Our customers move pallets between floor places and low racking, and ask for a truck that does it without a driver.
We need the design of an autonomous pallet stacker forklift that we can build ourselves.

1. It carries 800 x 1,200 mm pallets to EN 13698, entered at the 800 mm end. The two openings there are 100 mm high and run from 72.5 to 300 mm off the centre line, with bare floor between the bottom boards.
2. Rated load 1,200 kg, its centre 600 mm from the pallet's near end.
3. It lifts the rated load to at least 1,650 mm, within 20 s.
4. Lowered, it is at most 1,950 mm long, 1,050 mm wide and 2,150 mm high, and turns within a radius of 1,450 mm.
5. It weighs at most 800 kg, so that truck and load may use a 2,000 kg goods lift.
6. It drives at 1.8 m/s or more on level indoor floors, and climbs dock ramps of 4%, up to 5 m long, with its load.
7. It runs on 24 V for 6 hours between charges. Our docks touch a face of 180 x 150 mm on the truck's flank, centred 283 mm above the floor: power contacts 46 mm above and below the centre, signal contacts 36 mm to each side.
8. It finds its way without wires or marks in the floor.
9. It works among people on foot, to ISO 3691-4. Anyone can stop it by hand from the front and from both sides.
10. Fuses and motor drives can be reached from the front with hand tools.
11. We plan 200 a year, as a middle-priced product.
12. We are a truck builder with cutting, folding, machining, welding and painting. Regular suppliers cast, forge, mould and form plastics, cut gears, treat steel, and deliver hydraulics and electrics.

**Design reasoning**

Coordinates: x from the bumper's front toward the fork tips, y from the centre line, z from the floor, in mm.

**Carrying 1,200 kg on an 800 kg truck**

1. **The load stands on legs under the forks.** The load is 1,200 x 9.81 = 11.8 kN, 600 from the heel.
   - A counterbalanced truck with its axle at the heel needs an 800 kg body centred 1,200 x 600 / 800 = 900 ahead of it. With forks of 1,160, the length limit leaves 790.
   - Legs outside the pallet need 800 + 2 x 130 = 1,060 before any clearance, over the 1,050 allowed.
   - So hollow forks nest over two fixed legs. The load's centre lies at x 1,190 and the rocker pins at x 1,200, so the legs' rollers take nearly all of it.

2. **Forks 180 wide, 560 across, tops at 88.** This leaves 12 under the pallet's boards, 20 to the outer blocks and 27.5 to the middle ones. Each fork is 6 mm S355, folded over two 15 mm ribs that turn up round the heel in one piece, on a radius of 40. The ribs alone see 5.9 kN x 560 / 21,780 mm³ = 151 MPa where the radius begins. About 200 MPa is estimated in the radius, to be tested.

3. **Four load rollers of 85 x 76, in pairs on rockers.** Each leg carries about 7.2 kN, an estimate with the truck's own share. One roller is rated at 600 kg, or 5.9 kN, so a single one per leg fails. The rocker splits the load over uneven floor. A window in the fork's top lets the rollers stand 3 higher than its underside. Each leg is two 15 mm bars and two 10 mm strips: 7.2 kN x 612 / 41,900 mm³ = 105 MPa.

**Reaching the rack, yet seeing over the mast**

4. **Two mast stages.** A single stage that lifts to 1,650 stands about 2,094 high with this carriage. That leaves 56 under the height limit for a navigation sensor that must look over it. Two stages close to 1,410, and a post carries a 3D lidar to 1,950. Leaf chains double the rams' stroke of 878, so the forks reach 88 + 2 x 878 = 1,844.

5. **Rolled mast channel, 110 x 45 x 15.** The load pulls 750 behind the mast's centre: 8.8 kN m. Carriage rollers 335 apart take 8.8 / 0.335 / 2 = 13.1 kN each from the load alone, about 13.6 with the carriage's own weight, and those of the inner mast an estimated 16 kN; they are rated at 56 kN static. A side roller in each stub is shimmed to 0.3 of play, since welded widths vary.

6. **Two rams of 35, before the uprights.** With one central ram, each sheave would pull the head plate down 212 off centre with 12.8 kN, load and carriage together. That is 2.7 kN m, or 237 MPa in a plate 110 x 25 at every rated lift. The ram would also fill the cables' way. Two rams give 1,924 mm² x 15 N/mm² = 28.9 kN at 150 bar. Twice the load takes 23.5 kN; the rest lifts mast and carriage and covers friction. Even as a bare 35 mm rod over its full 1,927, each buckles only at 40 kN, against 17.8 kN at a surge of 185 bar. Spherical seats at both ends keep the mast's bending out of the cylinders.

**Turning about rollers that cannot steer**

7. **One steered drive wheel.** The load rollers are fixed, so the truck must turn about their line. Two fixed driven wheels at the front would drag them sideways. One wheel that steers to ±110 degrees turns the truck about a point between the rollers, and the bumper's corner sweeps 1,260.

8. **Traction.** Truck and load weigh 18.4 kN. With 2% rolling resistance, level floor needs 369 N x 0.125 m = 46 N m, and a 4% ramp 138 N m. The 1.75 kW motor and 21:1 gearbox give 110 rated and 330 peak. The brake holds 16 x 21 = 336 N m.

9. **Steering.** Turning an 80 wide tyre on the spot at 1,000 kg takes about 9.8 kN x 0.8 x 20 mm = 157 N m. The 400 W motor, 50:1 gearhead and 96:18 gears are rated at 290. A slewing ring of 135 kN static carries the unit. Limit switches act at ±110 degrees. At ±115 a hardened dowel meets a horn and takes the peak torque: 720 N m / 0.1 m = 7.2 kN.

10. **A drive plate of its own.** The welded deck is not flat enough for the slewing ring. A milled 20 mm plate stands on it on four shims, so the deck itself needs no milling.

**Power, people and leads**

11. **Battery and dock.** Lithium iron phosphate, 24 V and 200 Ah, holds 4.8 kWh, an average of 800 W over 6 hours. A contactor keeps the truck's positive charging contact cut off from the battery until the dock identifies itself.

12. **Seeing people.** Two scanners look out at the bumper's corners and a tilted one from the post; the bumper itself switches. None covers the fork end, so travel forks first is held to 0.3 m/s. So are turns, since the flanks are partly hidden. Stop buttons sit on the front and on each side of the mast.

13. **Cables and hoses.** The traction motor turns with the wheel, so its leads hang in a slack loop. The fork cable runs over a pulley beside a chain and keeps pace with it. Two DN6 hoses feed the rams, each with a hose-burst valve.

**Making 200 a year**

- Chassis, legs, mast and carriage: laser- or plasma-cut plate and sawn channel, welded. Castings would need patterns for large, simple shapes.
- Pins, stubs, sheaves and the cylinders' end pieces: turned. Barrels and rams are sawn from drawn tube and chromed rod. The steering gear and pinion are hobbed.
- Shell, front panel and skirt: vacuum-formed ABS, 3 mm. One-sided tools suit this volume, and the shapes get draft and generous radii. The flat side panels are cut sheet.
- Bought: drive wheel unit, steering motor, slewing ring, power pack, mast rollers, chains, castors, battery, drives, sensors and controls.

**Assembly**

1. Weld and paint the chassis with its legs and outer mast. Ream the sheave cheeks on the head plate before the uprights close off the bores.
2. Fit rockers, rollers and castors, then the back wall.
3. Bolt down the drive plate. Bring the gearbox from below, then gear, motor and steering drive.
4. Lower the tested cylinders onto their seats. Slide the carriage into the inner mast and lower both; hang and equalise the chains.
5. Fit electrics, power pack, battery, post and bumper, then the covers. With the side panels still off, fill and bleed the oil, prove the stop circuit and set the relief valve.

**Service**

- The front panel hangs on two hooks and two screws, over a window to the fuses and drives.
- Side panels come off with three screws each. The battery comes out with the shell and the side frame next to it off, since its isolator stands through that frame.
- Spring pins release the load rollers. A shim comes out over each castor as the drive tyre wears.

**Check against the brief**

| Target | Verdict |
|---|---|
| Pallet entry | Met: 12 in height, 20 at the side |
| 1,200 kg at 600 | Not yet shown: the static 151 and 105 MPa lie under S355's yield of 355, but fatigue, the fork's heel and the stability at full lift must be worked out, then tested |
| Lift 1,650 in 20 s | Met: 1,844 in 1,756 / 116 = 15 s |
| Length, width, height | Met: 1,750, 915, 1,950 lowered |
| Turning radius 1,450 | Met: 1,260 |
| Mass 800 kg | 680 kg estimated; to be weighed |
| 1.8 m/s | Met: 2.0 straight ahead; turns are held to 0.3 |
| 4% ramp | Torque met from the peak rating: 138 N m of 330; grip to be tested |
| 24 V and dock face | Met: 24 V battery; face 180 x 150 at 283, power contacts 46 above and below, signal contacts 36 to each side |
| 6 hours | To be tested |
| Way without floor marks | To be tested |
| ISO 3691-4 | Not yet met: blind along the flanks and at the fork end, as below; the rest to be tested |
| Stops at front and sides | Met: one button in the front panel, one on each side at 1,288 |
| Front access | Met; the outer screws of the traction drive and pump controller lie up to 60 beyond the window's edge and need a ball-ended key |
| Middle price | Not costed; the parts list must be priced for 200 a year |

Still open:

- The rollers press the mast tracks with an estimated 725 MPa, too close to the usual 750 to pass on an estimate. The roller loads must be measured; if they are higher, the tracks need harder steel, or the mast a larger channel with larger rollers, since these already fill its flanges.
- With the forks above about 1,110, the inner mast stands in the lidar's rearward view. The truck creeps then; whether it still finds its way has to be tried.
- At full load and height a barrel may brush the back wall's upper edge, which must be notched there.

**Blind along the flanks**

Side plates and jacking lugs hide about 18 degrees along each flank from the corner scanners, where a turning truck can strike someone. The side plates carry the bumper's ends there, so the view is blocked and turns are held to 0.3 m/s, like travel forks first. The truck slows before its drive wheel steers beyond 5 degrees, and the motion monitor enforces it. The bumper's outer corner runs faster than that wheel, most of all at about 63 degrees, where they circle at 1,498 and 1,105. So the wheel is held to 0.3 x 1,105 / 1,498 = 0.22 m/s in turns. Up to 5 degrees, at 2.0 m/s, the bumper moves sideways at no more than 2.0 x sin 5° x 1,200 / 985 = 0.21 m/s. That doesn't close the gap: each flank needs a further scanner or a switching edge, which isn't in the model yet. Before release the safety assessment must cover what stays hidden, these gentle curves and the fork end included, and settle whether that end needs a scanner too.

design.py (build123d, millimetres) builds the pieces and their assembly, and ends with product, the parts list, where each made piece names the folder of its shop programs. Its other words: bodies: what moves as one, the first standing still; joins: how the copies of a body hold; joints: a tree, each at 0 in the pose drawn; stops: copies that meet at the end of a range; couples: gears, screws, belts and cables; rolls: how it runs on the floor; cables: drawn only; order: each copy with the way it comes from, and how far; show: about six seconds of the product at work; along: threaded on before the wire is fixed; carries: the load of its use; yearly: how many are made in a year; spec: the ratings, loads, sizes and flows of such a product; drives: what moves each axis; tools: tool points with their payload; unit: two parts of one bought reducer or screw. Part 1 of 5:

FILE: design.py
"""Autonomous pallet stacker, 1200 kg: one steered drive wheel, two-stage hydraulic mast, forks over fixed legs."""

import math
from collections import namedtuple
from functools import cache

from build123d import *

# x runs from the bumper to the fork tips; the charging plate is on the -y side. Sizes in y are half widths.

LENGTH, WIDTH, HEIGHT = 1750, 915, 1950
LIFT_HEIGHT, PAYLOAD_KG, LOAD_CENTRE = 1844, 1200, 600

# Threads: pitch and clearance hole
PITCH = {3: 0.5, 4: 0.7, 5: 0.8, 6: 1.0, 8: 1.25, 10: 1.5, 12: 1.75, 16: 2.0}
CLEAR = {3: 3.4, 4: 4.5, 5: 5.5, 6: 6.6, 8: 9.0, 10: 11.0, 12: 13.5, 16: 17.5}
CLINCH = {4: (5.4, 7.9, 2), 5: (6.4, 8.7, 2), 6: (8.7, 11, 4)}  # self-clinching nuts: hole, body, height
STANDOFFS = {5: (7.1, 12), 6: (8.7, 10)}  # self-clinching standoffs: hole, length
SHEET, THIN, BEND_R = 3, 2, 3  # sheet gauges and their inside radius
EDGE_BREAK, PLASMA_BREAK = 0.4, 1  # the machines break the laser-cut and plasma-cut edges that a hand meets; they are drawn square

# Forks and legs
FORK_Y, FORK_W, FORK_T, FORK_R = 190, 180, 6, 8
FORK_TOP, FORK_LOW, HEEL_X = 88, 34, 590
FORK_UNDER = FORK_TOP - FORK_T
FLANGE_X, NOSE_X, NOSE_W, NOSE_LOW = 790, 1650, 100, 48
RIB_T, RIB_LOW, RIB_TOP, RIB_BACK = 15, 22, 72, 533
RIB_Y = FORK_W / 2 - FORK_T - RIB_T / 2
HEEL_R, HEEL_TOP, WELD_LAND = 40, 160, 4  # the ribs turn up at the heel in one piece, and rise so far through the carriage plate
ROCKER_X, ROLLER_PITCH, ROLLER_D, ROLLER_W = 1200, 90, 85, 76
ROLLER_Z = ROLLER_D / 2
WINDOW_L, WINDOW_W = 164, 104
LEG_GAP, LEG_T, LEG_LOW, LEG_TOP, LEG_END, STRIP_T, STRIP_END = 100, 15, 20, 72, 1320, 10, 1095
STRIP_Z = (LEG_LOW + 2, LEG_TOP - STRIP_T - 2)
LEG_ROOT_X, LEG_ROOT_R = 558, 30  # each leg bar sweeps up into its root, round the carriage plate's lower edge
ROCKER_T, ROCKER_H, ROCKER_GAP, AXLE_D, PIN_HEAD, BUSH_D = 8, 44, 80, 20, 22, 23
ROCKER_RANGE, TAIL_L, TAIL_R = 4, 120, 3
SLIP, AXLE_LOCK, PIVOT_LOCK, PIVOT_LOCK_X = 0.02, (4, 30), (6, 40), 12  # axles and rocker pins slide in, and spring pins (diameter, length) keep them
STROKE = (LIFT_HEIGHT - FORK_TOP) / 2  # of the rams; the chains double it
OVERTRAVEL = 22  # between the carriage and the crown, with the rams on their stops

# Mast
MAST_X, CHANNEL_W, CHANNEL_H, CHANNEL_T = 440, 110, 45, 15  # rolled mast profile, drawn with an even wall and square roots
MAST_FRONT, MAST_BACK = MAST_X - CHANNEL_W / 2, MAST_X + CHANNEL_W / 2
OUTER_Y, STUB_ROOM = 370, 33
INNER_Y = OUTER_Y - CHANNEL_T - STUB_ROOM
ARM_Y = FORK_Y + RIB_Y + RIB_T / 2
MAST_FOOT, OUTER_TOP, INNER_TOP, CROWN_T = 75, 1340, 1385, 25
CROSS_Z, CROSS_T, CROSS_FRONT, CROSS_BACK = 1222, 40, 302, 375
CROSS_LOBE, CROSS_LAND = 282, 6  # its front round the barrels; the room for its weld on an upright's flange
CROSS_TOP = CROSS_Z + CROSS_T
TIE_Z, TIE_H, TIE_T = 340, 80, 12
INNER_ROLLERS, CARRIAGE_ROLLERS = (102, 434), (110, 445)  # heights
MAST_ROLLER_D, MAST_ROLLER_W, MAST_ROLLER_HUB, MAST_ROLLER_TRACK = 79.6, 29, 23, 55
STUB_D, STUB_L, STUB_COLLAR, STUB_SHOULDER, STUB_SPIGOT_L, STUB_BEVEL = 40, 30, 48, 2, CHANNEL_T, 8
THRUST_D, THRUST_W, THRUST_PIN, THRUST_SEAT, THRUST_FLOOR = 24, 16, 10, 32, 6  # the side roller in each stub
THRUST_SHIM, SIDE_PLAY = 1.5, 0.3  # shims of 0 to 3 are chosen to the welded widths, to leave this play
THRUST_Z = STUB_ROOM - SIDE_PLAY - THRUST_D / 2
CHAIN_Y, CHAIN_D, SHEAVE_X, SHEAVE_Z, SHEAVE_R = 212, 12, 400, 1322, 45
ANCHOR_STUD, ADJUSTER_STUD, TAKE_UP = 66, 80, 40
SHEAVE_OD, SHEAVE_W, SHEAVE_GROOVE, SHEAVE_LIP, CHEEK_T, CHEEK_GAP = 94, 40, 22, 46, 10, 44
SHEAVE_PIN_D, SHEAVE_PIN_L, PULLEY_Y = 25, 74, CHAIN_Y - 47
SHEAVE_SHIM = 1  # on both faces of each cheek; shims of 0 to 2 are chosen to the welded cheeks
CARRIAGE_T, CARRIAGE_TOP, YOKE_Z, YOKE_T, ARM_LOW = 15, 515, 250, 20, 80
CARRIAGE_BACK = HEEL_X - CARRIAGE_T
BEARINGS = {6204: (20, 47, 14, 28.6), 6205: (25, 52, 15, 33.6)}  # bore, outside, width, inner ring
CIRCLIPS = {25: (23.9, 1.3, 1.2), 40: (37.5, 1.85, 1.75), 52: (55, 2.15, 2)}  # DIN 471 and 472: groove, its width, clip
CIRCLIP_LUGS = {25: (4.4, 3, 2, 4.2), 40: (6, 4.4, 2.5, 5.6), 52: (6.7, 4.7, 2.5, 7.6)}  # lug height, ring width, plier hole, gap

# Chassis
PLATE, FRONT_X, WEB_Y, SIDE_Y, SILL_Z, SIDE_LOW = 10, 40, 180, 410, 70, 85
DECK_Z, DECK_T, DECK_BACK = 300, 20, MAST_FRONT - 5
DECK_TOP = DECK_Z + DECK_T
REAR_T, REAR_TOP, REAR_BEAM = 30, 365, 220
REAR_BACK = MAST_BACK + REAR_T
SHELF_T, DUCT_X, DUCT_Y, DUCT_D, WEB_DUCT, WEB_DUCT_D = 15, 345, 212, 38, (400, 200), 26
WEB_RAMP_X = 300  # from here each web's lower edge runs down to the legs' underside
CASTOR_X, CASTOR_Y, CASTOR_D, CASTOR_H, CASTOR_TRAIL = 225, 295, 125, 180, 38
CASTOR_HOLES = [(x, y) for x in (-30, 30) for y in (-40, 40)]

# Lift cylinders: displacement rams that rock on a spherical seat at each end, so that they take none of the mast's bending
RAM_X, RAM_Y, RAM_D, BARREL_D, BARREL_WALL = 345, 305, 35, 50, 5
RATED_BAR, RELIEF_BAR, SURGE_BAR = 150, 160, 185  # the rated load rising; the relief valve; what the cylinders see when lowering stops
SEAT_D, SEAT_H, SEAT_R, SEAT_BORE = 24, 8, 17, 14  # DIN 6319 C and D for M12; the hole for the shoulder screw
SHOULDER_D, SHOULDER_TAP, CUSHION_T, CROWN_SINK, SWAY = 12, 18, 2, (25, 15), 3  # SWAY: the barrel's play in the cross member
BASE_Z, RAM_TOP = DECK_TOP + SEAT_H, INNER_TOP - SEAT_H
BASE_H, BASE_SPIGOT, BASE_SPIGOT_H, WELD_BEVEL, PORT_H, PORT_THREAD = 52, 39.6, 5, 4.2, 34, 14
PORT_FACE, BLEED_FACE, BLEED_H = (23, 3), (14, 1), 27.5  # spot faces: diameter, depth
NECK_Z, NECK_H, NECK_D, NECK_SOCKET, NECK_BORE, NECK_SEAT, NECK_RELIEF, NECK_THREAD_L = CROSS_TOP + 4, 76, 60, 22, 41, 48, 5, 22
GLAND_THREAD, GLAND_PITCH, GLAND_THREAD_L, GLAND_RELIEF = 52, 1.5, 24, 4.5
GLAND_NOSE, GLAND_FLANGE, GLAND_FLATS, GLAND_BORE, WIPER_BORE = 42, 30, 55, 35.4, 40.5
O_RING_CORD, BACKUP_T, SEAL_H = 2.5, 1.3, 7
O_RING_GROOVE, SEAL_GROOVE, WIPER_GROOVE = (44, -38.5, 4.8), (45, 12, 8), (43, 23.5, 5)  # diameter, height over the flange's face, width; the wiper's to ISO 6195 A
GUIDE_GROOVES = [(38, z, 9.7) for z in (-32, -2)]
GLAND_Z = NECK_Z + NECK_H
COLLAR_D, COLLAR_H, COLLAR_FLATS, COLLAR_SINK = 39.6, 30, 36, 11
COLLAR_SPIGOT, COLLAR_SPIGOT_L = 18, 6
RAM_FOOT = GLAND_Z - GLAND_NOSE - STROKE

# Drive and steering unit
STEER_X, STEER_RANGE, WHEEL_D, WHEEL_W = 215, 110, 250, 80
WHEEL_Z = WHEEL_D / 2
SPUR_RATIO, BEVEL_RATIO, COUNTER_Y, GEARHEAD_RATIO = 3.5, 6, 75, 50
RING_BORE, RING_D, RING_H, RING_TRACK, RING_INNER_PCD, RING_OUTER_PCD, RING_SINK = 115, 240, 28, 178, 139, 217, 8.6
DRIVE_T, DRIVE_X, DRIVE_Y, DRIVE_SHIM = 20, 149, (-190, 128), (37, 13, 1)  # the drive plate stands on four shims, chosen to level it on the welded deck
DRIVE_Z = DECK_TOP + DRIVE_SHIM[2]
DRIVE_TOP = DRIVE_Z + DRIVE_T
RING_RECESS, RING_PILOT, RING_HOLE = 2, RING_D + 0.1, RING_TRACK + 8
RING_Z = DRIVE_TOP - RING_RECESS
MODULE, GEAR_TEETH, PINION_TEETH, BACKLASH = 2.5, 96, 18, 0.15
GEAR_Z, GEAR_H, GEAR_BOSS, GEAR_BOSS_H, GEAR_SPIGOT_H, GEAR_BORE = RING_Z + RING_H, 33, 172, 3, 5, 60
GEAR_TOP = GEAR_Z + GEAR_H
MOTOR_PILOT, MOTOR_PILOT_H, MOTOR_PCD, MOTOR_FLANGE, MOTOR_L, MOTOR_SHAFT = 110, 5, 145, 12, 208, 19
PINION_Y, PINION_Z, PINION_H, PINION_HUB, PINION_HUB_H = -MODULE * (GEAR_TEETH + PINION_TEETH) / 2, DRIVE_TOP + 16, 44, 36, 12
PINION_BORE, KEY, KEY_L, KEY_TO = 20, 6, 40, 12.8
MOUNT_T, MOUNT_R, MOUNT_TOP, MOUNT_SPAN, MOUNT_FOOT, MOUNT_Y = 6, 8, DRIVE_TOP + 78, 111, DRIVE_X, (-188, -72)
CAM_R, CAM_W, CAM_T, CAM_ANGLE = 105, 20, 4, 35
STEER_STOP, DOWEL_R, HORN_R = STEER_RANGE + 5, 100, 107  # just beyond each limit switch a dowel in the gear meets a horn of the mount
DOWEL_D, DOWEL_L, DOWEL_LEAD, DOWEL_OVER = 12, 40, 2.5, 0.01  # ISO 8734, m6
DOWEL_BORE, DOWEL_VENT = 11.98, 5  # reamed under size to grip it; it is punched out through the vent
DOWEL_SEAT = DOWEL_L - (MOUNT_TOP - GEAR_TOP)

# Covers: the body's front line, as straights and (radius, degrees) from its lower edge up
SKIN_X, SKIN_LOW, SKIN_BACK, SKIN_TOP, WALL = 37, 260, 410, 1218, 3
SKIN_LINE = [85, (400, 2), 492, (400, 63.5), (100, 20.5), 110]
BODY_Y, CREASE_Y, CREASE_DEPTH, SEAM_DEPTH, CREASE_R = 422, 389, 42, 55, 12
SKIN_SECTION = [(CREASE_Y, 0), (BODY_Y - 0.7, CREASE_DEPTH), (BODY_Y, SEAM_DEPTH)]  # y, depth behind the front; the last band has 3 degrees of draft
NOTCH_X, NOTCH_Y, NOTCH_FLARE, LIP_R = 305, OUTER_Y + 4, 5, 4  # the notch for the mast is formed, so a low lip stands round it
SHELL_WINDOW, HOOK_SLOT = (195, 380, 812), (50, 10, 38)  # behind the front panel: y, low and high up the leaning front
HOOK_W, HOOK_DROP, HOOK_PLAY, BOSS_D = 80, 12, 0.5, 18
DOOR_SCREW_Y, DOOR_SCREW_LEAN = 292, 57.5
SHIELD_R, ROOT_R, SHIELD_BEYOND, PANEL_BEYOND = 16, 5, 18, 32  # the front panel: its edge, the root of its walls, and how far its shield and flange run past the pod
PANEL_RISE, PANEL_Y, PANEL_LOW, PANEL_TAPER, PANEL_FLANGE, PANEL_GAP = 11, 122, 226, 0.17, 6, 0.2  # a narrow flange takes the trim line
POD_AT, POD_TILT, POD_Y, POD_L, POD_RIM, POD_DEPTH = (48, 954), 25, 175, 290, 15, 20
SCREEN_V, SCREEN_SIZE, SCREEN_CUT, SCREEN_GLASS, BEZEL_T = 170, (270, 170), (240, 140), (218, 136), 8
BUTTON_V, BUTTON_HOLE, BUTTON_PLATE_T = 50, 22.3, 2  # IEC 60947-5-1, 22 mm
BUTTON_U = {"start": -100, "reset": -58, "stop": 0, "mode": 58, "key": 100}
SKIRT_RISE, SKIRT_LOW, SKIRT_TOP, SKIRT_LEDGE, SKIRT_NOTCH = 8, 120, 345, 10, (131, 214, 154)
GUARD_Y, GUARD_LOW, GUARD_TOP, GUARD_R, GUARD_BACK = 233, 132, 250, 57, 205
GUARD_X, PANEL_IN = SKIN_X - SKIRT_RISE + WALL, BODY_Y - THIN
FRAME_OUT = SIDE_Y + SHEET
LOUVRE_FRONTS, LOUVRE_BACK, LOUVRE_Z, LOUVRE_PITCH, LOUVRE_W, LOUVRE_SLOPE = (169, 173, 178, 184, 191, 201, 213, 226, 243, 262, 281), 320, 874, 22, 8, 4
BUMPER_Y, BUMPER_R, BUMPER_T, BUMPER_LOW, BUMPER_H, BUMPER_END = 450, 80, 20, 59, 28, 200
CARRIER_T, CARRIER_LOW, CARRIER_H = 6, 50, 35
SCANNER_X, SCANNER_Y, SCANNER_W, SCANNER_BASE, SCANNER_H = 72, 378, 60, 40, 82  # their whole windows look out between the bumper and the guards
CHARGE_X, CHARGE_Z, CHARGE_SIZE, CONTACT_T, CONTACT_SINK = 305, 283, (180, 150, 49), 8, 5
STRIP_SIZE, STRIP_V, SIGNAL_SIZE, SIGNAL_U, CONTACT_R, CHARGE_SCREW_U = (168, 42), 46, (54, 26), 36, 6, 79
LUG_T, LUG_REACH, LUG_H = 2.5, 17, 24

# Sensor post
POST_X, POST_BACK, POST_Y, POST_LOW, POST_TOP, POST_COVER_LOW = 208, 256, 95, 1235, 1826, 1350
HEAD_X, HEAD_LOW, HEAD_TOP = 62, 1775, 1832
HEAD_Y = POST_Y + SHEET
HOOD_Y, HOOD_LOW, HOOD_TOP, HOOD_TILT = 67, 1595, 1658, 30
FOOT_T, FOOT_Y, GUSSET_T = 12, 150, 6
LIDAR_X, LIDAR_H, RISER_H, LEVEL_H, LEVEL_T = 128, 60, 20, 30, 5
TOWER_X, TOWER_D, TOWER_LOW, TOWER_LENS = 134, 48, 1689, 31
CAMERA_Z, SPEAKER_Z, CLIENT_Z, SPOT_Z, LAMP_X, LAMP_Z = 1813, 1278, 1628, 1550, 168, 1800
STOP_X, STOP_Y, STOP_Z, SWITCH_X, SWITCH_Z = 345, 402, 1288, 461, 1397

# Inside the body
WALL_X, WALL_Y, WALL_SHOULDER, BOARD_T = 374, OUTER_Y - 9, 1150, 4
BOARD_X = WALL_X + SHEET - STANDOFFS[5][1] - BOARD_T
BATTERY_X, BATTERY_Y, BATTERY_SIZE, ROD_Y, ROD_X = 198, 262, (224, 254, 540), 165, 124
BATTERY_TOP = DECK_TOP + SHEET + BATTERY_SIZE[2]
ISOLATOR_AT, ISOLATOR_D, INLET_AT, INLET_SIZE = (245, 780), 56, (245, 690), (56, 40)  # on the battery's flank, through the +y side panel
PACK_X, PACK_Y, PACK_Z, PACK_W, PACK_H, PACK_FOOT, PACK_GUSSET_Y = 220, -305, 600, 130, 70, 80, 50
TANK_SIZE, TANK_AT, TANK_NECK, FILLER_Y = (122, 170, 215), (-1, -14), 15, -84  # 4 l, of which the rams draw 1.7
FAN_X, FAN_Z = 258, 945
MODULES = {  # on the electrical plate: y, z, width, height, depth
    "computer": (170, 1115, 190, 120, 55), "switch": (30, 1115, 50, 120, 65), "safety": (-55, 1115, 80, 120, 65), "motion": (-112, 1115, 28, 110, 65),
    "traction": (170, 970, 190, 140, 65), "precharge": (62, 970, 20, 110, 65), "steering": (0, 970, 100, 140, 65), "branch": (-70, 970, 32, 110, 65), "pump": (-170, 970, 160, 140, 65),
    "fuse": (105, 810, 36, 110, 40), "main": (45, 810, 56, 100, 60), "charge": (-25, 810, 56, 100, 60),
    "converter": (-95, 810, 64, 110, 40), "busbar": (0, 720, 220, 52, 20)}
IO_AT, IO_SIZE, IO_T, IO_LIFT = (-190, 1115), (120, 90), 1.6, 8
IO_HOLES = [(u * (IO_SIZE[0] / 2 - 5), v * (IO_SIZE[1] / 2 - 5)) for u in (-1, 1) for v in (-1, 1)]
IO_PLUGS = {"supply": (-40, -36), "can": (-24, -36), "fan": (-9, -36), "charge": (5, -36), "strips": (20, -36), "forks": (38, -36),
            "tower": (-39, 36), "spot": (-22, 36), "left lamp": (-8, 36), "right lamp": (6, 36), "speaker": (20, 36), "start": (37, 36), "mode": (51, 12), "pads": (51, -12)}


# ---------------------------------------------------------------- sketches, planes and holes

LOW = (Align.CENTER, Align.CENTER, Align.MIN)
Bore = namedtuple("Bore", "at along d depth kind pitch")  # kind: drill, ream, sink, tap (all through), pit (plain), pilot (reamed) or blind (tapped)


def sin(degrees):
    return math.sin(math.radians(degrees))


def cos(degrees):
    return math.cos(math.radians(degrees))


def level(z=0):
    return Plane.XY.offset(z)


def across(x=0):
    """Sketches in (y, z); extrudes toward the forks."""
    return Plane.YZ.offset(x)


def along(y=0):
    """Sketches in (x, z); extrudes toward -y."""
    return Plane.XZ.offset(-y)


def ring_of(diameter, count, start=0):
    return [(diameter / 2 * cos(start + 360 * k / count), diameter / 2 * sin(start + 360 * k / count)) for k in range(count)]


def grid(u, v, at=(0, 0)):
    return [(at[0] + a, at[1] + b) for a in sorted({-u, u}) for b in sorted({-v, v})]


def about_u(half):
    """An outline that is symmetric in its first coordinate."""
    return half + [(-p[0], *p[1:]) for p in reversed(half)]


def about_v(half):
    """An outline that is symmetric in its second coordinate."""
    return half + [(p[0], -p[1], *p[2:]) for p in reversed(half)]


def box(u0, u1, v0, v1, r=0):
    return [(u0, v0, r), (u1, v0, r), (u1, v1, r), (u0, v1, r)]


def centred(w, h, r=0, at=(0, 0)):
    return box(at[0] - w / 2, at[0] + w / 2, at[1] - h / 2, at[1] + h / 2, r)


def outline(plane, corners):
    """A sketch through corners (u, v) or (u, v, radius)."""
    if sum(a[0] * b[1] - a[1] * b[0] for a, b in zip(corners, corners[1:] + corners[:1])) < 0:
        corners = corners[::-1]
    with BuildSketch(plane) as sketch:
        Polygon(*[p[:2] for p in corners], align=None)
        for radius in sorted({p[2] for p in corners if len(p) > 2 and p[2] > 0}):
            spots = [Vector(p[:2]) for p in corners if len(p) > 2 and p[2] == radius]
            fillet([v for v in sketch.vertices() if any((Vector(v.X, v.Y) - s).length < 1e-6 for s in spots)], radius)
    return sketch.sketch


def circles(plane, points, d):
    with BuildSketch(plane) as sketch:
        with Locations(*points):
            Circle(d / 2)
    return sketch.sketch


def slots(plane, points, length, width, angle=0):
    with BuildSketch(plane) as sketch:
        with Locations(*points):
            SlotOverall(length, width, rotation=angle)
    return sketch.sketch


def beside(line, gap):
    """The open line that runs parallel to another, gap to its left."""
    ways = [(Vector(b[:2]) - Vector(a[:2])).normalized() for a, b in zip(line, line[1:])]
    lefts = [Vector(-w.Y, w.X) for w in ways]
    pairs = zip([lefts[0], *lefts], [*lefts, lefts[-1]])
    return [tuple(Vector(p[:2]) + (a + b) * (gap / (1 + a.dot(b))))[:2] for p, (a, b) in zip(line, pairs)]


def folded(plane, line, t, r=BEND_R):
    """The section of a bent sheet that lies to the left of a line, with inside radius r."""
    turns = [(b[0] - a[0]) * (c[1] - b[1]) - (b[1] - a[1]) * (c[0] - b[0]) for a, b, c in zip(line, line[1:], line[2:])]
    near = [0, *(r + t if k > 0 else r for k in turns), 0]
    far = [0, *(r if k > 0 else r + t for k in turns), 0]
    return outline(plane, [(*p, k) for p, k in zip(line, near)] + [(*p, k) for p, k in zip(beside(line, t), far)][::-1])


def turned(profile):
    """The half section (diameter, z) of a round piece."""
    return outline(Plane.XZ, [(p[0] / 2, *p[1:]) for p in profile])


def cut(sketch, depth):
    extrude(sketch, depth, both=True, mode=Mode.SUBTRACT)


def bores(plane, points, d, depth, kind="drill", pitch=None):
    """Machined holes that enter at a plane, against its normal."""
    pitch = pitch or (PITCH[d] if kind in ("tap", "blind") else None)
    return [Bore(tuple(plane.from_local_coords((*p, 0))), tuple(-plane.z_dir), d, depth, kind, pitch) for p in points]


def clinch_holes(plane, points, d, t):
    return bores(plane, points, CLINCH[d][0], t)


def sink_d(d):
    return round(2.24 * d, 2)  # ISO 10642


def drilled(holes):
    tools = []
    for hole in holes:
        at = Plane(hole.at, z_dir=hole.along)
        if hole.kind == "sink":
            cone = (sink_d(hole.d) - CLEAR[hole.d]) / 2
            tools += [Solid.make_cylinder(CLEAR[hole.d] / 2, hole.depth, at), Solid.make_cone(sink_d(hole.d) / 2, CLEAR[hole.d] / 2, cone, at)]
        else:
            tools.append(Solid.make_cylinder(hole.d / 2, hole.depth, at))
        if hole.kind == "pilot":  # it ends in the drill's point
            tools.append(Solid.make_cone(hole.d / 2 - 0.25, 0, 0.3 * (hole.d - 0.5), at.offset(hole.depth)))
        if hole.kind == "blind":
            tools.append(Solid.make_cylinder((hole.d - hole.pitch) / 2, hole.depth + 2 * hole.pitch, at))
    add(tools, mode=Mode.SUBTRACT)


def involute(teeth, plane, bore):
    """A spur gear's outline at 20 degrees, with a tooth on +x."""
    pitch = MODULE * teeth / 2
    base, root, tip = pitch * cos(20), pitch - 1.25 * MODULE, pitch + MODULE
    roll = lambda r: math.degrees(math.tan(a := math.acos(min(base / r, 1))) - a)
    half = lambda r: math.degrees((math.pi * MODULE / 2 - BACKLASH) / 2 / pitch) + roll(pitch) - roll(r)
    at = lambda r, angle: (r * cos(angle), r * sin(angle))
    start = max(base, root)
    radii = (start, (start + tip) / 2, tip)
    with BuildSketch(plane) as sketch:
        with BuildLine():
            for mid in (360 * k / teeth for k in range(teeth)):
                for side in (-1, 1):
                    ThreePointArc(*[at(r, mid + side * half(r)) for r in radii])
                    if start > root:
                        Line(at(root, mid + side * half(start)), at(start, mid + side * half(start)))
                Line(at(tip, mid - half(tip)), at(tip, mid + half(tip)))
                Line(at(root, mid + half(start)), at(root, mid + 360 / teeth - half(start)))
        make_face()
        Circle(bore / 2, mode=Mode.SUBTRACT)
    return sketch.sketch


# ---------------------------------------------------------------- hole patterns that two pieces share

SKIRT_SCREWS = [(s * y, z) for s in (-1, 1) for y, z in ((210, 226), (163, 152), (210, 135))]
SHELL_SCREWS = grid(215, 0, (0, 278))
BUMPER_Z = CARRIER_LOW + CARRIER_H / 2
BUMPER_SCREWS, BUMPER_END_SCREW = [(y, BUMPER_Z) for y in (-210, -70, 70, 210)], (185, BUMPER_Z)
FRAME_FOOT_SCREWS, FRAME_WALL_SCREWS = [(185, 280), (262, 280), (345, 280)], [(348, 420), (348, 760), (348, 1100)]
PANEL_LOW_SCREW, PANEL_SCREW, LATCH_AT = (233, 141), (391, 739), (388, 1132)
CHARGE_SCREWS = grid(CHARGE_SCREW_U, 0, (CHARGE_X, CHARGE_Z))
CHARGE_LEADS = [(CHARGE_X - LUG_REACH, CHARGE_Z + v) for v in (-STRIP_V, STRIP_V)]
RING_SCREWS, GEAR_SCREWS, MOTOR_SCREWS = ring_of(RING_OUTER_PCD, 8, 22.5), ring_of(RING_INNER_PCD, 8, 22.5), ring_of(MOTOR_PCD, 4, 45)
MOUNT_SCREWS = grid(MOUNT_FOOT - 12, 36, (0, sum(MOUNT_Y) / 2))
DRIVE_SCREWS = grid(130, 78, (0, 26))
GEARHEAD_SCREWS = [(x, y + PINION_Y) for x, y in ring_of(100, 4, 45)]
LIMIT_SWITCHES = grid(CAM_R * sin(CAM_ANGLE), 0, (0, -CAM_R * cos(CAM_ANGLE)))
CAM_SCREWS, DOWEL_AT = grid(CAM_R * sin(20), 0, (0, CAM_R * cos(20))), [(0, DOWEL_R)]
KEY_HOLES = grid(RING_OUTER_PCD / 2 * sin(50), 0, (0, RING_OUTER_PCD / 2 * cos(50)))  # the steering brings one over each of the slewing ring's screws
RAMS = grid(0, RAM_Y, (RAM_X, 0))
PACK_FRONT = PACK_X - PACK_W / 2
PACK_FOOT_SCREWS, PACK_SCREWS = grid(15, 30, (PACK_FRONT - 52, PACK_Y)), grid(41, 0, (PACK_Y, PACK_Z))
TRAY_SCREWS, RODS = grid(75, 60, (BATTERY_X, BATTERY_Y + 10)), grid(ROD_X, 0, (BATTERY_X, ROD_Y))
FOOT_SCREWS, POST_DUCT, POST_DUCT_SIZE = grid(16, 128, (341, 0)), (314, 0), (110, 24)
WALL_SCREW_Y, WALL_SCREW_Z = OUTER_Y - 8, (380, 760, 1120)
STOP_SCREWS, SWITCH_SCREWS = grid(0, 20, (418, STOP_Z)), grid(0, 9, (SWITCH_X, 1315))
ENCODER_X, ENCODER_Z = MAST_BACK - 32, 160
ENCODER_SCREWS = grid(42, 0, (0, ENCODER_Z))


def shifted(points, du, dv=0):
    return [(p[0] + du, p[1] + dv, *p[2:]) for p in points]


# ---------------------------------------------------------------- chassis, legs and outer mast

REAR_PLATE_HOLES = bores(Plane((0, 0, 0), (0, -1, 0), (-1, 0, 0)), ENCODER_SCREWS, 6, REAR_T, "tap")


def make_rear_plate():
    """Carries the legs; its ears hold the uprights, and the carriage's arms sink into its two slots."""
    slot_in, slot_out, leg_out = ARM_Y - RIB_T - 4, OUTER_Y - CHANNEL_H, FORK_Y + FORK_W / 2
    with BuildPart() as plate:
        extrude(outline(across(), about_u([
            (leg_out + 35, LEG_LOW), (leg_out + 85, SILL_Z), (BODY_Y, SILL_Z, 5), (BODY_Y, REAR_TOP, 45), (slot_out, REAR_TOP, 5),
            (slot_out, MAST_FOOT - 5, 12), (slot_in, MAST_FOOT - 5, 12), (slot_in, REAR_BEAM, 8)])), REAR_T)
        drilled(REAR_PLATE_HOLES)
    return plate.part


FRONT_PLATE_HOLES = bores(across(PLATE), SKIRT_SCREWS + SHELL_SCREWS + BUMPER_SCREWS, 6, PLATE, "tap")


def make_front_plate():
    with BuildPart() as plate:
        extrude(outline(across(), box(-GUARD_Y - 2, GUARD_Y + 2, CARRIER_LOW, DECK_Z, 4)), PLATE)
        drilled(FRONT_PLATE_HOLES)
    return plate.part


def make_web():
    """Runs from the front plate to the rear plate, in line with a leg, and takes the pull of the leg's lower strip."""
    with BuildPart() as web:
        extrude(outline(along(), [(FRONT_X + PLATE, SILL_Z), (WEB_RAMP_X, SILL_Z), (MAST_BACK, LEG_LOW), (MAST_BACK, REAR_BEAM),
                                  (SKIN_BACK, REAR_BEAM + 20, 20), (DECK_BACK, DECK_Z), (FRONT_X + PLATE, DECK_Z)]), PLATE / 2, both=True)
        cut(circles(along(), [WEB_DUCT], WEB_DUCT_D), PLATE)  # cable way
    return web.part


def make_bulkhead():
    with BuildPart() as plate:
        extrude(outline(across(), box(-WEB_Y, WEB_Y, SILL_Z, DECK_Z)), PLATE)
        cut(outline(across(), centred(220, 110, 30, (0, 180))), 2 * PLATE)  # hand hole to the gearbox
    return plate.part


SIDE_PLATE_HOLES = bores(along(-PLATE / 2), FRAME_FOOT_SCREWS + CHARGE_SCREWS + [PANEL_LOW_SCREW, BUMPER_END_SCREW], 6, PLATE, "tap")


def make_side_plate():
    with BuildPart() as plate:
        extrude(outline(along(), [(168, CARRIER_LOW, 5), (202, CARRIER_LOW, 5), (202, SKIRT_LOW, 8), (332, SKIRT_LOW, 8), (332, SIDE_LOW, 8),
                                  (MAST_BACK, SIDE_LOW), (MAST_BACK, REAR_BEAM - 5), (SKIN_BACK, REAR_BEAM - 5, 8), (SKIN_BACK, DECK_Z), (168, DECK_Z)]), PLATE / 2, both=True)
        cut(circles(along(), CHARGE_LEADS[:1], 34), PLATE)
        drilled(SIDE_PLATE_HOLES)
    return plate.part


def make_jack_lug():
    with BuildPart() as lug:
        extrude(outline(across(), [(-9, SILL_Z, 3), (9, SILL_Z, 3), (9, SKIRT_LOW), (-9, SKIRT_LOW)]), PLATE / 2, both=True)
    return lug.part


DECK_HOLES = (bores(level(DECK_T), shifted(DRIVE_SCREWS, STEER_X), 12, DECK_T, "tap") + bores(level(DECK_T), PACK_FOOT_SCREWS + RODS, 8, DECK_T, "tap")
              + bores(level(DECK_T), TRAY_SCREWS, 6, DECK_T, "tap") + bores(level(DECK_T), RAMS, SEAT_BORE, DECK_T))


def make_deck():
    with BuildPart() as deck:
        extrude(outline(level(), about_v([(FRONT_X + 6, 358), (92, SIDE_Y - 10), (150, SIDE_Y - 10), (160, SIDE_Y), (MAST_FRONT, SIDE_Y),
                                          (MAST_FRONT, OUTER_Y - CHANNEL_H), (DECK_BACK, OUTER_Y - CHANNEL_H - 5)])), DECK_T)
        cut(circles(level(), [(STEER_X, 0)], RING_HOLE), DECK_T)
        cut(circles(level(), grid(0, DUCT_Y, (DUCT_X, 0)), DUCT_D), DECK_T)
        drilled(DECK_HOLES)
    return deck.part


BAY_W = SIDE_Y - WEB_Y - 2 * PLATE  # between a web and a side plate
CASTOR_SHELF_HOLES = bores(level(SHELF_T), CASTOR_HOLES, 8, SHELF_T, "tap")


def make_castor_shelf():
    with BuildPart() as shelf:
        extrude(outline(level(), centred(100, BAY_W)), SHELF_T)
        drilled(CASTOR_SHELF_HOLES)
    return shelf.part


def make_castor_shim():
    """Sets the castor's spring; it comes out when the drive tyre has worn."""
    with BuildPart() as shim:
        extrude(outline(level(), centred(88, 104, 8)), THIN)
        cut(circles(level(), CASTOR_HOLES, CLEAR[8]), THIN)
    return shim.part


def make_mast_foot():
    """Drawn on the +y side. Both uprights stand on it, and the lowest rollers dip into its window."""
    with BuildPart() as foot:
        extrude(outline(level(), box(-CHANNEL_W / 2, CHANNEL_W / 2, WEB_Y + PLATE, OUTER_Y + 5)), SHELF_T)
        cut(outline(level(), box(-34, 34, ARM_Y, OUTER_Y - CHANNEL_T - 1, 6)), SHELF_T)
    return foot.part


LEG_BAR_LOCK = bores(level(LEG_TOP), [(ROCKER_X + PIVOT_LOCK_X, 0)], PIVOT_LOCK[0], LEG_TOP - LEG_LOW)  # its spring pin lies in the rocker pin's groove
LEG_BAR_HOLES = bores(along(-LEG_T / 2), [(ROCKER_X, ROLLER_Z)], PIN_HEAD, LEG_T, "ream")


def make_leg_bar():
    with BuildPart() as bar:
        extrude(outline(along(), [(REAR_BACK, LEG_LOW), (LEG_END - 20, LEG_LOW), (LEG_END, LEG_LOW + 10), (LEG_END, LEG_TOP), (LEG_ROOT_X, LEG_TOP, LEG_ROOT_R),
                                  (LEG_ROOT_X, REAR_BEAM - 10, 10), (REAR_BACK, REAR_BEAM - 10)]), LEG_T / 2, both=True)
        drilled(LEG_BAR_LOCK + LEG_BAR_HOLES)
    return bar.part


def make_leg_strip():
    with BuildPart() as strip:
        extrude(outline(level(), box(0, STRIP_END - REAR_BACK, -LEG_GAP / 2, LEG_GAP / 2)), STRIP_T)
    return strip.part


def make_leg_toe():
    with BuildPart() as toe:
        extrude(outline(across(), box(-LEG_GAP / 2, LEG_GAP / 2, LEG_LOW + 10, LEG_TOP)), STRIP_T)
    return toe.part


def channel():
    """Mast channel, its back on y = 0; the rollers run between its flanges."""
    w, t = CHANNEL_W / 2, CHANNEL_T
    return outline(level(), about_u([(w, 0), (w, CHANNEL_H), (w - t, CHANNEL_H), (w - t, t)]))


def on_upright(points):
    return shifted(points, -MAST_X, -MAST_FOOT)


def outer_upright_holes(hand):
    """hand: 1 on the -y side, -1 on the other."""
    flange = Plane((-hand * CHANNEL_W / 2, 0, -MAST_FOOT), (0, -hand, 0), (-hand, 0, 0))
    web = [(hand * u, v) for u, v in on_upright(STOP_SCREWS + SWITCH_SCREWS * (hand > 0))]
    return bores(along(), web, 6, CHANNEL_T, "tap") + bores(flange, [(-hand * (OUTER_Y - WALL_SCREW_Y), z) for z in WALL_SCREW_Z], 5, 12, "blind")


def outer_upright(hand):
    with BuildPart() as upright:
        extrude(channel(), OUTER_TOP - MAST_FOOT)
        drilled(outer_upright_holes(hand))
    return upright.part


def make_left_upright():
    return outer_upright(1)


def make_right_upright():
    return outer_upright(-1)


ANCHOR_X = SHEAVE_X - SHEAVE_R
CROSS_MEMBER_HOLES = (bores(level(CROSS_T), FOOT_SCREWS, 8, 16, "blind") + bores(level(CROSS_T), grid(0, CHAIN_Y, (ANCHOR_X, 0)), CLEAR[16], CROSS_T)
                      + bores(level(CROSS_T), [(ANCHOR_X, PULLEY_Y)], 12, CROSS_T, "tap", 1.5))  # the fork cable's gland


def make_cross_member():
    """Ties the outer uprights; holds the chains' dead ends and the post. Each end sweeps round the front of a barrel to an upright's flange."""
    edge, bay = OUTER_Y - CROSS_LAND, BARREL_D / 2 + SWAY  # the bay is open toward the forks, where the barrel leans under load
    duct_x, duct_y = POST_DUCT[0] + POST_DUCT_SIZE[1] / 2, POST_DUCT_SIZE[0] / 2  # the post's cables pass before it
    with BuildPart() as member:
        extrude(outline(level(), about_v([
            (duct_x, duct_y, 25), (CROSS_FRONT, duct_y + 25, 20), (CROSS_FRONT, CHAIN_Y, 60), (CROSS_LOBE, CHAIN_Y + 45, 60), (CROSS_LOBE, edge, 45), (MAST_FRONT, edge), (MAST_FRONT, RAM_Y + bay),
            (RAM_X - bay, RAM_Y + bay, bay - 1), (RAM_X - bay, RAM_Y - bay, bay - 1), (CROSS_BACK, RAM_Y - bay, 5)])), CROSS_T)
        drilled(CROSS_MEMBER_HOLES)
    return member.part


# ---------------------------------------------------------------- load rollers

ROCKER_HOLES = (bores(level(ROCKER_H / 2), grid(ROLLER_PITCH / 2, 0), AXLE_LOCK[0], ROCKER_H) + bores(along(-ROCKER_T / 2), grid(ROLLER_PITCH / 2, 0), AXLE_D, ROCKER_T, "ream")
                + bores(along(-ROCKER_T / 2), [(0, 0)], BUSH_D, ROCKER_T, "ream"))


def make_rocker():
    """Its tail lies between the leg's two strips, which end its swing"""
    rise, neck, knee = (TAIL_L - TAIL_R) * sin(ROCKER_RANGE), STRIP_END - ROCKER_X + 3, -ROLLER_PITCH / 2 - 10
    low, high, half = STRIP_Z[0] + STRIP_T - ROLLER_Z + rise, STRIP_Z[1] - ROLLER_Z - rise, ROCKER_H / 2
    with BuildPart() as rocker:
        extrude(slots(along(), [(0, 0)], ROLLER_PITCH + ROCKER_H, ROCKER_H), ROCKER_T / 2, both=True)
        extrude(outline(along(), [(-TAIL_L, low, TAIL_R), (neck, low, 10), (knee, -half, 10), (0, -half), (0, half), (knee, half, 10), (neck, high, 10), (-TAIL_L, high, TAIL_R)]), ROCKER_T / 2, both=True)
        drilled(ROCKER_HOLES)
    return rocker.part


PIN_FACE, PIN_L = ROCKER_T + 0.5, (LEG_GAP - ROCKER_GAP) / 2 + LEG_T
ROCKER_PIN = [(0, 0), (AXLE_D - 1.05, 0), (AXLE_D - 0.05, 0.5), (AXLE_D - 0.05, PIN_FACE), (PIN_HEAD - SLIP - 1, PIN_FACE), (PIN_HEAD - SLIP, PIN_FACE + 0.5), (PIN_HEAD - SLIP, PIN_L), (0, PIN_L)]
PIN_GROOVE = (2 * PIVOT_LOCK_X - PIVOT_LOCK[0] - 0.2, PIN_L - (LEG_T + PIVOT_LOCK[0]) / 2, PIVOT_LOCK[0])  # diameter, start, width
ROCKER_PIN_HOLES = bores(level(PIN_L), [(0, 0)], 8, 12, "blind")  # for a puller, to change the rollers


def make_rocker_pin():
    """Slides into the leg bar, where a spring pin keeps it by its groove; its shoulder keeps the rocker in the middle."""
    root, start, width = PIN_GROOVE
    with BuildPart() as pin:
        revolve(turned(ROCKER_PIN), Axis.Z)
        revolve(turned(box(root, PIN_HEAD, start, start + width)), Axis.Z, mode=Mode.SUBTRACT)
        drilled(ROCKER_PIN_HOLES)
    return pin.part


AXLE_L = ROCKER_GAP + 2 * ROCKER_T
AXLE_SEAT = AXLE_D - SLIP  # g6: it slides through rockers and bearings, whose inner rings stand still under the load
ROLLER_AXLE = [(0, 0), (AXLE_SEAT - 2, 0), (AXLE_SEAT, 1), (AXLE_SEAT, AXLE_L - 1), (AXLE_SEAT - 2, AXLE_L), (0, AXLE_L)]
ROLLER_AXLE_HOLES = bores(along(-AXLE_D / 2), grid(0, (ROCKER_GAP + ROCKER_T) / 2, (0, AXLE_L / 2)), AXLE_LOCK[0], AXLE_D)


def make_roller_axle():
    """A spring pin through each end keeps it in its rocker."""
    with BuildPart() as axle:
        revolve(turned(ROLLER_AXLE), Axis.Z)
        drilled(ROLLER_AXLE_HOLES)
    return axle.part


def tube(d, bore, length):
    with BuildPart() as sleeve:
        Cylinder(d / 2, length, align=LOW)
        Hole(bore / 2)
    return sleeve.part


ROLLER_SLEEVE = (25, 21, ROLLER_W - 2 * BEARINGS[6204][2])  # outside, bore, length


def make_roller_sleeve():
    return tube(*ROLLER_SLEEVE)


# ---------------------------------------------------------------- inner mast

INNER_UPRIGHT_HOLES = bores(along(), [(0, z - MAST_FOOT) for z in INNER_ROLLERS], STUB_D, CHANNEL_T)


def make_inner_upright():
    with BuildPart() as upright:
        extrude(channel(), INNER_TOP - MAST_FOOT)
        drilled(INNER_UPRIGHT_HOLES)
    return upright.part


def make_mast_tie():
    with BuildPart() as tie:
        extrude(outline(across(), box(CHANNEL_H - INNER_Y, INNER_Y - CHANNEL_H, 0, TIE_H)), TIE_T)
    return tie.part


CROWN_HOLES = bores(level(CROWN_T), RAMS, SEAT_BORE, CROWN_T)


def make_crown():
    """The inner mast's head plate: the rams push it, and the sheaves hang under it."""
    edge = OUTER_Y - 12  # the mast switch sees it
    with BuildPart() as crown:
        extrude(outline(level(), about_v([(280, 284, 20), (345, 370, 20), (412, 370, 20), (440, edge, 20), (MAST_BACK + 4, edge, 12), (MAST_BACK + 4, 266, 12),
                                          (442, 256, 12), (442, CHAIN_Y - 40, 25), (372, CHAIN_Y - 46, 20), (338, CHAIN_Y - 74, 30)])), CROWN_T)
        cut(outline(level(), centred(56, 22, 10, (MAST_X + 8, INNER_Y - 29))), CROWN_T)
        cut(outline(level(), centred(56, 22, 10, (MAST_X + 8, 29 - INNER_Y))), CROWN_T)
        drilled(CROWN_HOLES + bores(level(CROWN_T), RAMS, *CROWN_SINK))
    return crown.part


SHEAVE_CHEEK_HOLES = bores(along(-CHEEK_T / 2), [(0, 0)], SHEAVE_PIN_D, CHEEK_T, "ream")


def make_sheave_cheek():
    drop = INNER_TOP - SHEAVE_Z
    with BuildPart() as cheek:
        extrude(outline(along(), about_u([(24, -28, 16), (32, drop)])), CHEEK_T / 2, both=True)
        drilled(SHEAVE_CHEEK_HOLES)
    return cheek.part


def sheave_section():
    seat, width = BEARINGS[6205][1:3]
    groove, groove_w, _ = CIRCLIPS[seat]
    seat -= 0.02  # N7
    half, root = SHEAVE_W / 2, 2 * SHEAVE_R - CHAIN_D
    outside = [(SHEAVE_OD - 2, -half), (SHEAVE_OD, 1 - half), (SHEAVE_OD, -SHEAVE_GROOVE / 2), (root, -SHEAVE_GROOVE / 2), (root, SHEAVE_GROOVE / 2),
               (SHEAVE_OD, SHEAVE_GROOVE / 2), (SHEAVE_OD, half - 1), (SHEAVE_OD - 2, half)]
    inside = [(seat + 1, half), (seat, half - 0.5), (seat, width + groove_w), (groove, width + groove_w), (groove, width), (seat, width), (seat, -width), (SHEAVE_LIP, -width), (SHEAVE_LIP, -half)]
    return outside + inside


def make_sheave():
    """Flanged for a leaf chain; two 6205 bearings lie between its lip and a circlip."""
    with BuildPart() as sheave:
        revolve(turned(sheave_section()), Axis.Z)
    return sheave.part


STACK_FACE, CLIP_FACE = CHEEK_GAP / 2 - SHEAVE_SHIM, CHEEK_GAP / 2 + CHEEK_T + SHEAVE_SHIM


def sheave_pin_section():
    groove, groove_w, _ = CIRCLIPS[SHEAVE_PIN_D]
    d, face, end = SHEAVE_PIN_D - 0.02, CLIP_FACE, SHEAVE_PIN_L / 2
    return about_v([(0, end), (d - 1, end), (d, end - 0.5), (d, face + groove_w), (groove, face + groove_w), (groove, face), (d, face)])


SHEAVE_PIN_HOLES = bores(level(SHEAVE_PIN_L / 2), [(0, 0)], 10, 20, "blind")  # for the cable pulley


def make_sheave_pin():
    with BuildPart() as pin:
        revolve(turned(sheave_pin_section()), Axis.Z)
        drilled(SHEAVE_PIN_HOLES)
    return pin.part


SHEAVE_SPACER = (32, 26, STACK_FACE - BEARINGS[6205][2])


def make_sheave_spacer():
    return tube(*SHEAVE_SPACER)


def stub_section():
    groove, groove_w, _ = CIRCLIPS[STUB_D]
    d, clip, spigot, seat = STUB_D - 0.02, STUB_SHOULDER + MAST_ROLLER_HUB, STUB_D - 0.05, THRUST_SEAT + 0.05
    return [(0, -STUB_SPIGOT_L), (spigot - 2 * STUB_BEVEL, -STUB_SPIGOT_L), (spigot, STUB_BEVEL - STUB_SPIGOT_L), (spigot, 0), (STUB_COLLAR, 0), (STUB_COLLAR, STUB_SHOULDER), (d, STUB_SHOULDER),
            (d, clip), (groove, clip), (groove, clip + groove_w), (d, clip + groove_w), (d, STUB_L - 0.5), (d - 1, STUB_L),
            (seat + 1, STUB_L), (seat, STUB_L - 0.5), (seat, THRUST_FLOOR), (0, THRUST_FLOOR)]

def make_roller_stub():
    """Its spigot fills a hole through the plate, and is welded from the far side: the weld fills the bevel and is ground flush, and none lies under the roller.
    The side roller is tried in its bore on shims, then set with retaining compound."""
    with BuildPart() as stub:
        revolve(turned(stub_section()), Axis.Z)
    return stub.part


# ---------------------------------------------------------------- lift cylinders

PORT_R, BLEED_R = BARREL_D / 2 - PORT_FACE[1], NECK_D / 2 - BLEED_FACE[1]
CYLINDER_BASE = [(0, 0), (BARREL_D - 2, 0), (BARREL_D, 1), (BARREL_D, BASE_H - WELD_BEVEL), (BARREL_D - 2 * WELD_BEVEL, BASE_H), (BASE_SPIGOT, BASE_H),
                 (BASE_SPIGOT, BASE_H + BASE_SPIGOT_H - 1), (BASE_SPIGOT - 2, BASE_H + BASE_SPIGOT_H), (0, BASE_H + BASE_SPIGOT_H)]
CYLINDER_BASE_HOLES = (bores(Plane((0, 0, 0), z_dir=(0, 0, -1)), [(0, 0)], 10, SHOULDER_TAP, "blind")
                       + bores(level(BASE_H + BASE_SPIGOT_H), [(0, 0)], 8, BASE_H + BASE_SPIGOT_H - PORT_H, "pit")
                       + bores(along(-PORT_R), [(0, PORT_H)], PORT_THREAD, PORT_R - 1, "blind", 1.5))


def make_cylinder_base():
    """Its bevel is the groove for a full weld to the barrel, which the spigot backs."""
    with BuildPart() as base:
        revolve(turned(CYLINDER_BASE), Axis.Z)
        extrude(circles(along(-PORT_R), [(0, PORT_H)], PORT_FACE[0]), PORT_FACE[1], mode=Mode.SUBTRACT)
        drilled(CYLINDER_BASE_HOLES)
    return base.part


BARREL = (BARREL_D, BARREL_D - 2 * BARREL_WALL, NECK_Z + NECK_SOCKET - BASE_Z - BASE_H)


def make_barrel():
    return tube(*BARREL)


NECK_STEP, NECK_FLOOR = NECK_H - NECK_THREAD_L - NECK_RELIEF, NECK_H - GLAND_NOSE - 1
NECK_SEAL_BORE = [(NECK_SEAT + 1.4, NECK_STEP), (NECK_SEAT, NECK_STEP - 2), (NECK_SEAT, NECK_FLOOR), (NECK_BORE, NECK_FLOOR)]  # with a lead-in for the O-ring
NECK_SOCKET_BORE = [(BARREL_D + 1.1, 0), (BARREL_D + 0.1, 0.5), (BARREL_D + 0.1, NECK_SOCKET), (NECK_BORE, NECK_SOCKET)]
CYLINDER_NECK = [(NECK_D, 0), (NECK_D, NECK_H - 0.5), (NECK_D - 1, NECK_H), (GLAND_THREAD, NECK_H), (GLAND_THREAD, NECK_STEP + NECK_RELIEF),
                 (GLAND_THREAD + 1, NECK_STEP + NECK_RELIEF), (GLAND_THREAD + 1, NECK_STEP), *NECK_SEAL_BORE, *NECK_SOCKET_BORE[::-1]]
CYLINDER_NECK_HOLES = bores(along(-BLEED_R), [(0, BLEED_H)], 8, 10, "tap", 1.0)  # lets the air out


def make_cylinder_neck():
    """Its socket centres and squares it on the barrel; its plain bore centres the gland."""
    with BuildPart() as neck:
        revolve(turned(CYLINDER_NECK), Axis.Z)
        extrude(circles(along(-BLEED_R), [(0, BLEED_H)], BLEED_FACE[0]), BLEED_FACE[1], mode=Mode.SUBTRACT)
        drilled(CYLINDER_NECK_HOLES)
    return neck.part


GLAND_PILOT = NECK_SEAT - 0.05  # f7
GLAND_OUTSIDE = [(GLAND_PILOT - 2, -GLAND_NOSE), (GLAND_PILOT, 1 - GLAND_NOSE), (GLAND_PILOT, -GLAND_THREAD_L), (GLAND_THREAD - 2, -GLAND_THREAD_L), (GLAND_THREAD, 1 - GLAND_THREAD_L),
                 (GLAND_THREAD, 0), (NECK_D, 0)]
GLAND_INSIDE = [(GLAND_BORE + 1, -GLAND_NOSE), (GLAND_BORE, 0.5 - GLAND_NOSE)]
GLAND_OUTER_GROOVES = {"thread relief": (GLAND_THREAD - 2.4, -GLAND_RELIEF, GLAND_RELIEF), "O-ring groove": O_RING_GROOVE}
GLAND_INNER_GROOVES = {"lower guide groove": GUIDE_GROOVES[0], "upper guide groove": GUIDE_GROOVES[1], "seal groove": SEAL_GROOVE, "wiper groove": WIPER_GROOVE,
                       "room for the wiper's lip": (WIPER_BORE, GLAND_FLANGE - 3, 6)}


def make_gland():
    """Holds two guide rings, the rod seal and the wiper; an O-ring seals it below its thread. A spanner takes its flats."""
    with BuildPart() as gland:
        revolve(turned([*GLAND_OUTSIDE, (NECK_D, GLAND_FLANGE - 1), (NECK_D - 2, GLAND_FLANGE), (GLAND_BORE, GLAND_FLANGE), *GLAND_INSIDE[::-1]]), Axis.Z)
        for grooves, beyond in ((GLAND_OUTER_GROOVES, NECK_D), (GLAND_INNER_GROOVES, RAM_D)):
            for d, z, w in grooves.values():
                revolve(turned(box(d, beyond, z, z + w)), Axis.Z, mode=Mode.SUBTRACT)
        Box(GLAND_FLATS, 2 * NECK_D, 4 * GLAND_NOSE, mode=Mode.INTERSECT)
    return gland.part


RAM_L = RAM_TOP - RAM_FOOT
RAM_LEAD = [(RAM_D, RAM_L - 2.5), (RAM_D - 2.5, RAM_L)]  # enters the seal's free lip and opens it, to ISO 5597
RAM_PILOT_L = COLLAR_SPIGOT_L + 2
RAM_HOLES = (bores(level(RAM_L), [(0, 0)], 10, SHOULDER_TAP, "blind") + bores(Plane((0, 0, 0), z_dir=(0, 0, -1)), [(0, 0)], COLLAR_SPIGOT, RAM_PILOT_L, "pilot")
             + bores(Plane((0, 0, RAM_PILOT_L), z_dir=(0, 0, -1)), [(0, 0)], 10, 22, "blind"))


def make_ram():
    """The reamed pilot in its foot centres the collar, and its ground end face squares it."""
    with BuildPart() as ram:
        revolve(turned([(0, 0), (RAM_D, 0), *RAM_LEAD, (0, RAM_L)]), Axis.Z)
        drilled(RAM_HOLES)
    return ram.part


COLLAR_TOP, COLLAR_PILOT = COLLAR_H + COLLAR_SPIGOT_L, COLLAR_SPIGOT - SLIP
RAM_COLLAR = [(18, 0), (COLLAR_D - 2, 0), (COLLAR_D, 1), (COLLAR_D, COLLAR_H), (COLLAR_PILOT, COLLAR_H), (COLLAR_PILOT, COLLAR_TOP - 0.5), (COLLAR_PILOT - 1, COLLAR_TOP),
              (CLEAR[10], COLLAR_TOP), (CLEAR[10], COLLAR_SINK), (18, COLLAR_SINK)]


def make_ram_collar():
    """Guides the ram's foot in the barrel over the whole stroke, and stops it under the gland; the oil passes its two flats."""
    with BuildPart() as collar:
        revolve(turned(RAM_COLLAR), Axis.Z)
        Box(COLLAR_FLATS, 2 * COLLAR_D, 2 * COLLAR_TOP, mode=Mode.INTERSECT)
    return collar.part


# ---------------------------------------------------------------- carriage and forks

TIP_SENSOR_X, TIP_SENSOR_Z = LENGTH - 34, FORK_UNDER - 16
TIP_SCREWS = [p for side in (-1, 1) for p in grid(0, 9, (TIP_SENSOR_X, side * 30))]
FORK_HOLES = bores(level(FORK_TOP), TIP_SCREWS, 4, FORK_T, "sink")
NOSE_LINE = [(NOSE_X, -FORK_W / 2), (LENGTH, -NOSE_W / 2), (LENGTH, NOSE_W / 2), (NOSE_X, FORK_W / 2)]


def make_fork():
    half, flat, tongue = FORK_W / 2, FORK_W / 2 - FORK_T - FORK_R, RIB_Y - RIB_T / 2
    with BuildPart() as fork:
        extrude(folded(across(FLANGE_X), [(half, FORK_LOW), (half, FORK_TOP), (-half, FORK_TOP), (-half, FORK_LOW)], FORK_T, FORK_R), NOSE_X - FLANGE_X - 3)
        # The top runs on between the ribs to the heel, so its bends end there without a notch; at the nose they have a relief.
        extrude(outline(level(FORK_UNDER), about_v([
            (HEEL_X, tongue), (FLANGE_X, tongue), (FLANGE_X, flat), (NOSE_X - 3, flat), (NOSE_X - 3, flat - 4, 3),
            (NOSE_X + 4, flat - 4, 3), (NOSE_X + 4, half - 2, 2), (LENGTH, NOSE_W / 2, FORK_R + FORK_T)])), FORK_T)
        cut(outline(level(FORK_TOP), centred(WINDOW_L, WINDOW_W, 10, (ROCKER_X, 0))), FORK_T)
        drilled(FORK_HOLES)
    return fork.part


def make_fork_nose():
    """Closes the tip under the fork's top; its lower edge rises toward the pallet."""
    with BuildPart() as nose:
        extrude(folded(level(FORK_LOW), NOSE_LINE, FORK_T, FORK_R), FORK_UNDER - FORK_LOW)
        for side in (-1, 1):
            cheek = Plane((NOSE_X, side * FORK_W / 2, 0), (LENGTH - NOSE_X, side * (NOSE_W - FORK_W) / 2, 0), (side * (NOSE_W - FORK_W) / 2, NOSE_X - LENGTH, 0))
            cut(outline(cheek, [(0, FORK_LOW), (90, NOSE_LOW), (130, NOSE_LOW), (130, 0), (0, 0)]), NOSE_W * 0.7)
        cut(circles(across(LENGTH), [(0, TIP_SENSOR_Z - 2)], 16), 2 * FORK_T)
    return nose.part


def rib_toe():
    """Runs inside the fork's flange, steps up flush with its top where the fold ends and is butt-welded to it, then turns up round the heel."""
    return [(RIB_BACK, RIB_LOW, 10), (FLANGE_X + 60, RIB_LOW), (ROCKER_X, FORK_LOW + 4), (NOSE_X - 10, FORK_LOW + 4), (NOSE_X - 10, RIB_TOP), (FLANGE_X, RIB_TOP, 2), (FLANGE_X, FORK_TOP),
            (HEEL_X, FORK_TOP, HEEL_R), (HEEL_X, HEEL_TOP), (CARRIAGE_BACK, HEEL_TOP)]


def make_fork_rib():
    """Stiffens the fork's inner side and rises behind the carriage plate."""
    with BuildPart() as rib:
        extrude(outline(along(), rib_toe() + [(CARRIAGE_BACK, YOKE_Z), (RIB_BACK, YOKE_Z)]), RIB_T / 2, both=True)
    return rib.part


ARM_TOOLING = bores(along(-RIB_T / 2), [(MAST_X, YOKE_Z - 50), (NOSE_X - 100, 55)], CLEAR[6], RIB_T)  # hold it down while its edges are broken; inside mast and fork
CARRIAGE_ARM_HOLES = bores(along(-RIB_T / 2), [(MAST_X, z) for z in CARRIAGE_ROLLERS], STUB_D, RIB_T) + ARM_TOOLING


def make_carriage_arm():
    """The fork's outer rib, which goes on into the mast and carries two rollers."""
    front, top, step = MAST_X - 35, INNER_TOP - STROKE - OVERTRAVEL, MAST_BACK + 15
    with BuildPart() as arm:
        extrude(outline(along(), rib_toe() + [(CARRIAGE_BACK, CARRIAGE_TOP - 8), (step + 20, CARRIAGE_TOP - 8, 15), (step, top, 15), (front, top, 15),
                                              (front, ARM_LOW, 15), (RIB_BACK, ARM_LOW, 18)]), RIB_T / 2, both=True)
        cut(outline(along(), box(front + 35, RIB_BACK, YOKE_Z + 50, CARRIAGE_ROLLERS[1] - 50, 25)), RIB_T)
        drilled(CARRIAGE_ARM_HOLES)
    return arm.part


def make_heel_cheek():
    """Doubles a rib round the heel, flush with the fork's side, and is butt-welded to the fork's flange."""
    back, face, top, crest = RIB_BACK + WELD_LAND, HEEL_X - WELD_LAND, FORK_TOP - WELD_LAND, HEEL_TOP - 10
    with BuildPart() as cheek:
        extrude(outline(along(), [(back, FORK_LOW, 6), (FLANGE_X, FORK_LOW), (FLANGE_X, FORK_UNDER - 4), (FLANGE_X - 30, top, 60), (face, top, HEEL_R + WELD_LAND),
                                  (face, crest, 15), (back, crest, 15)]), FORK_T / 2, both=True)
    return cheek.part


PALLET_SWITCHES, LENS_SINK = grid(FORK_Y, 0, (0, 112)), 1  # they see an EN 13698 pallet's end board 50 before it meets the heel
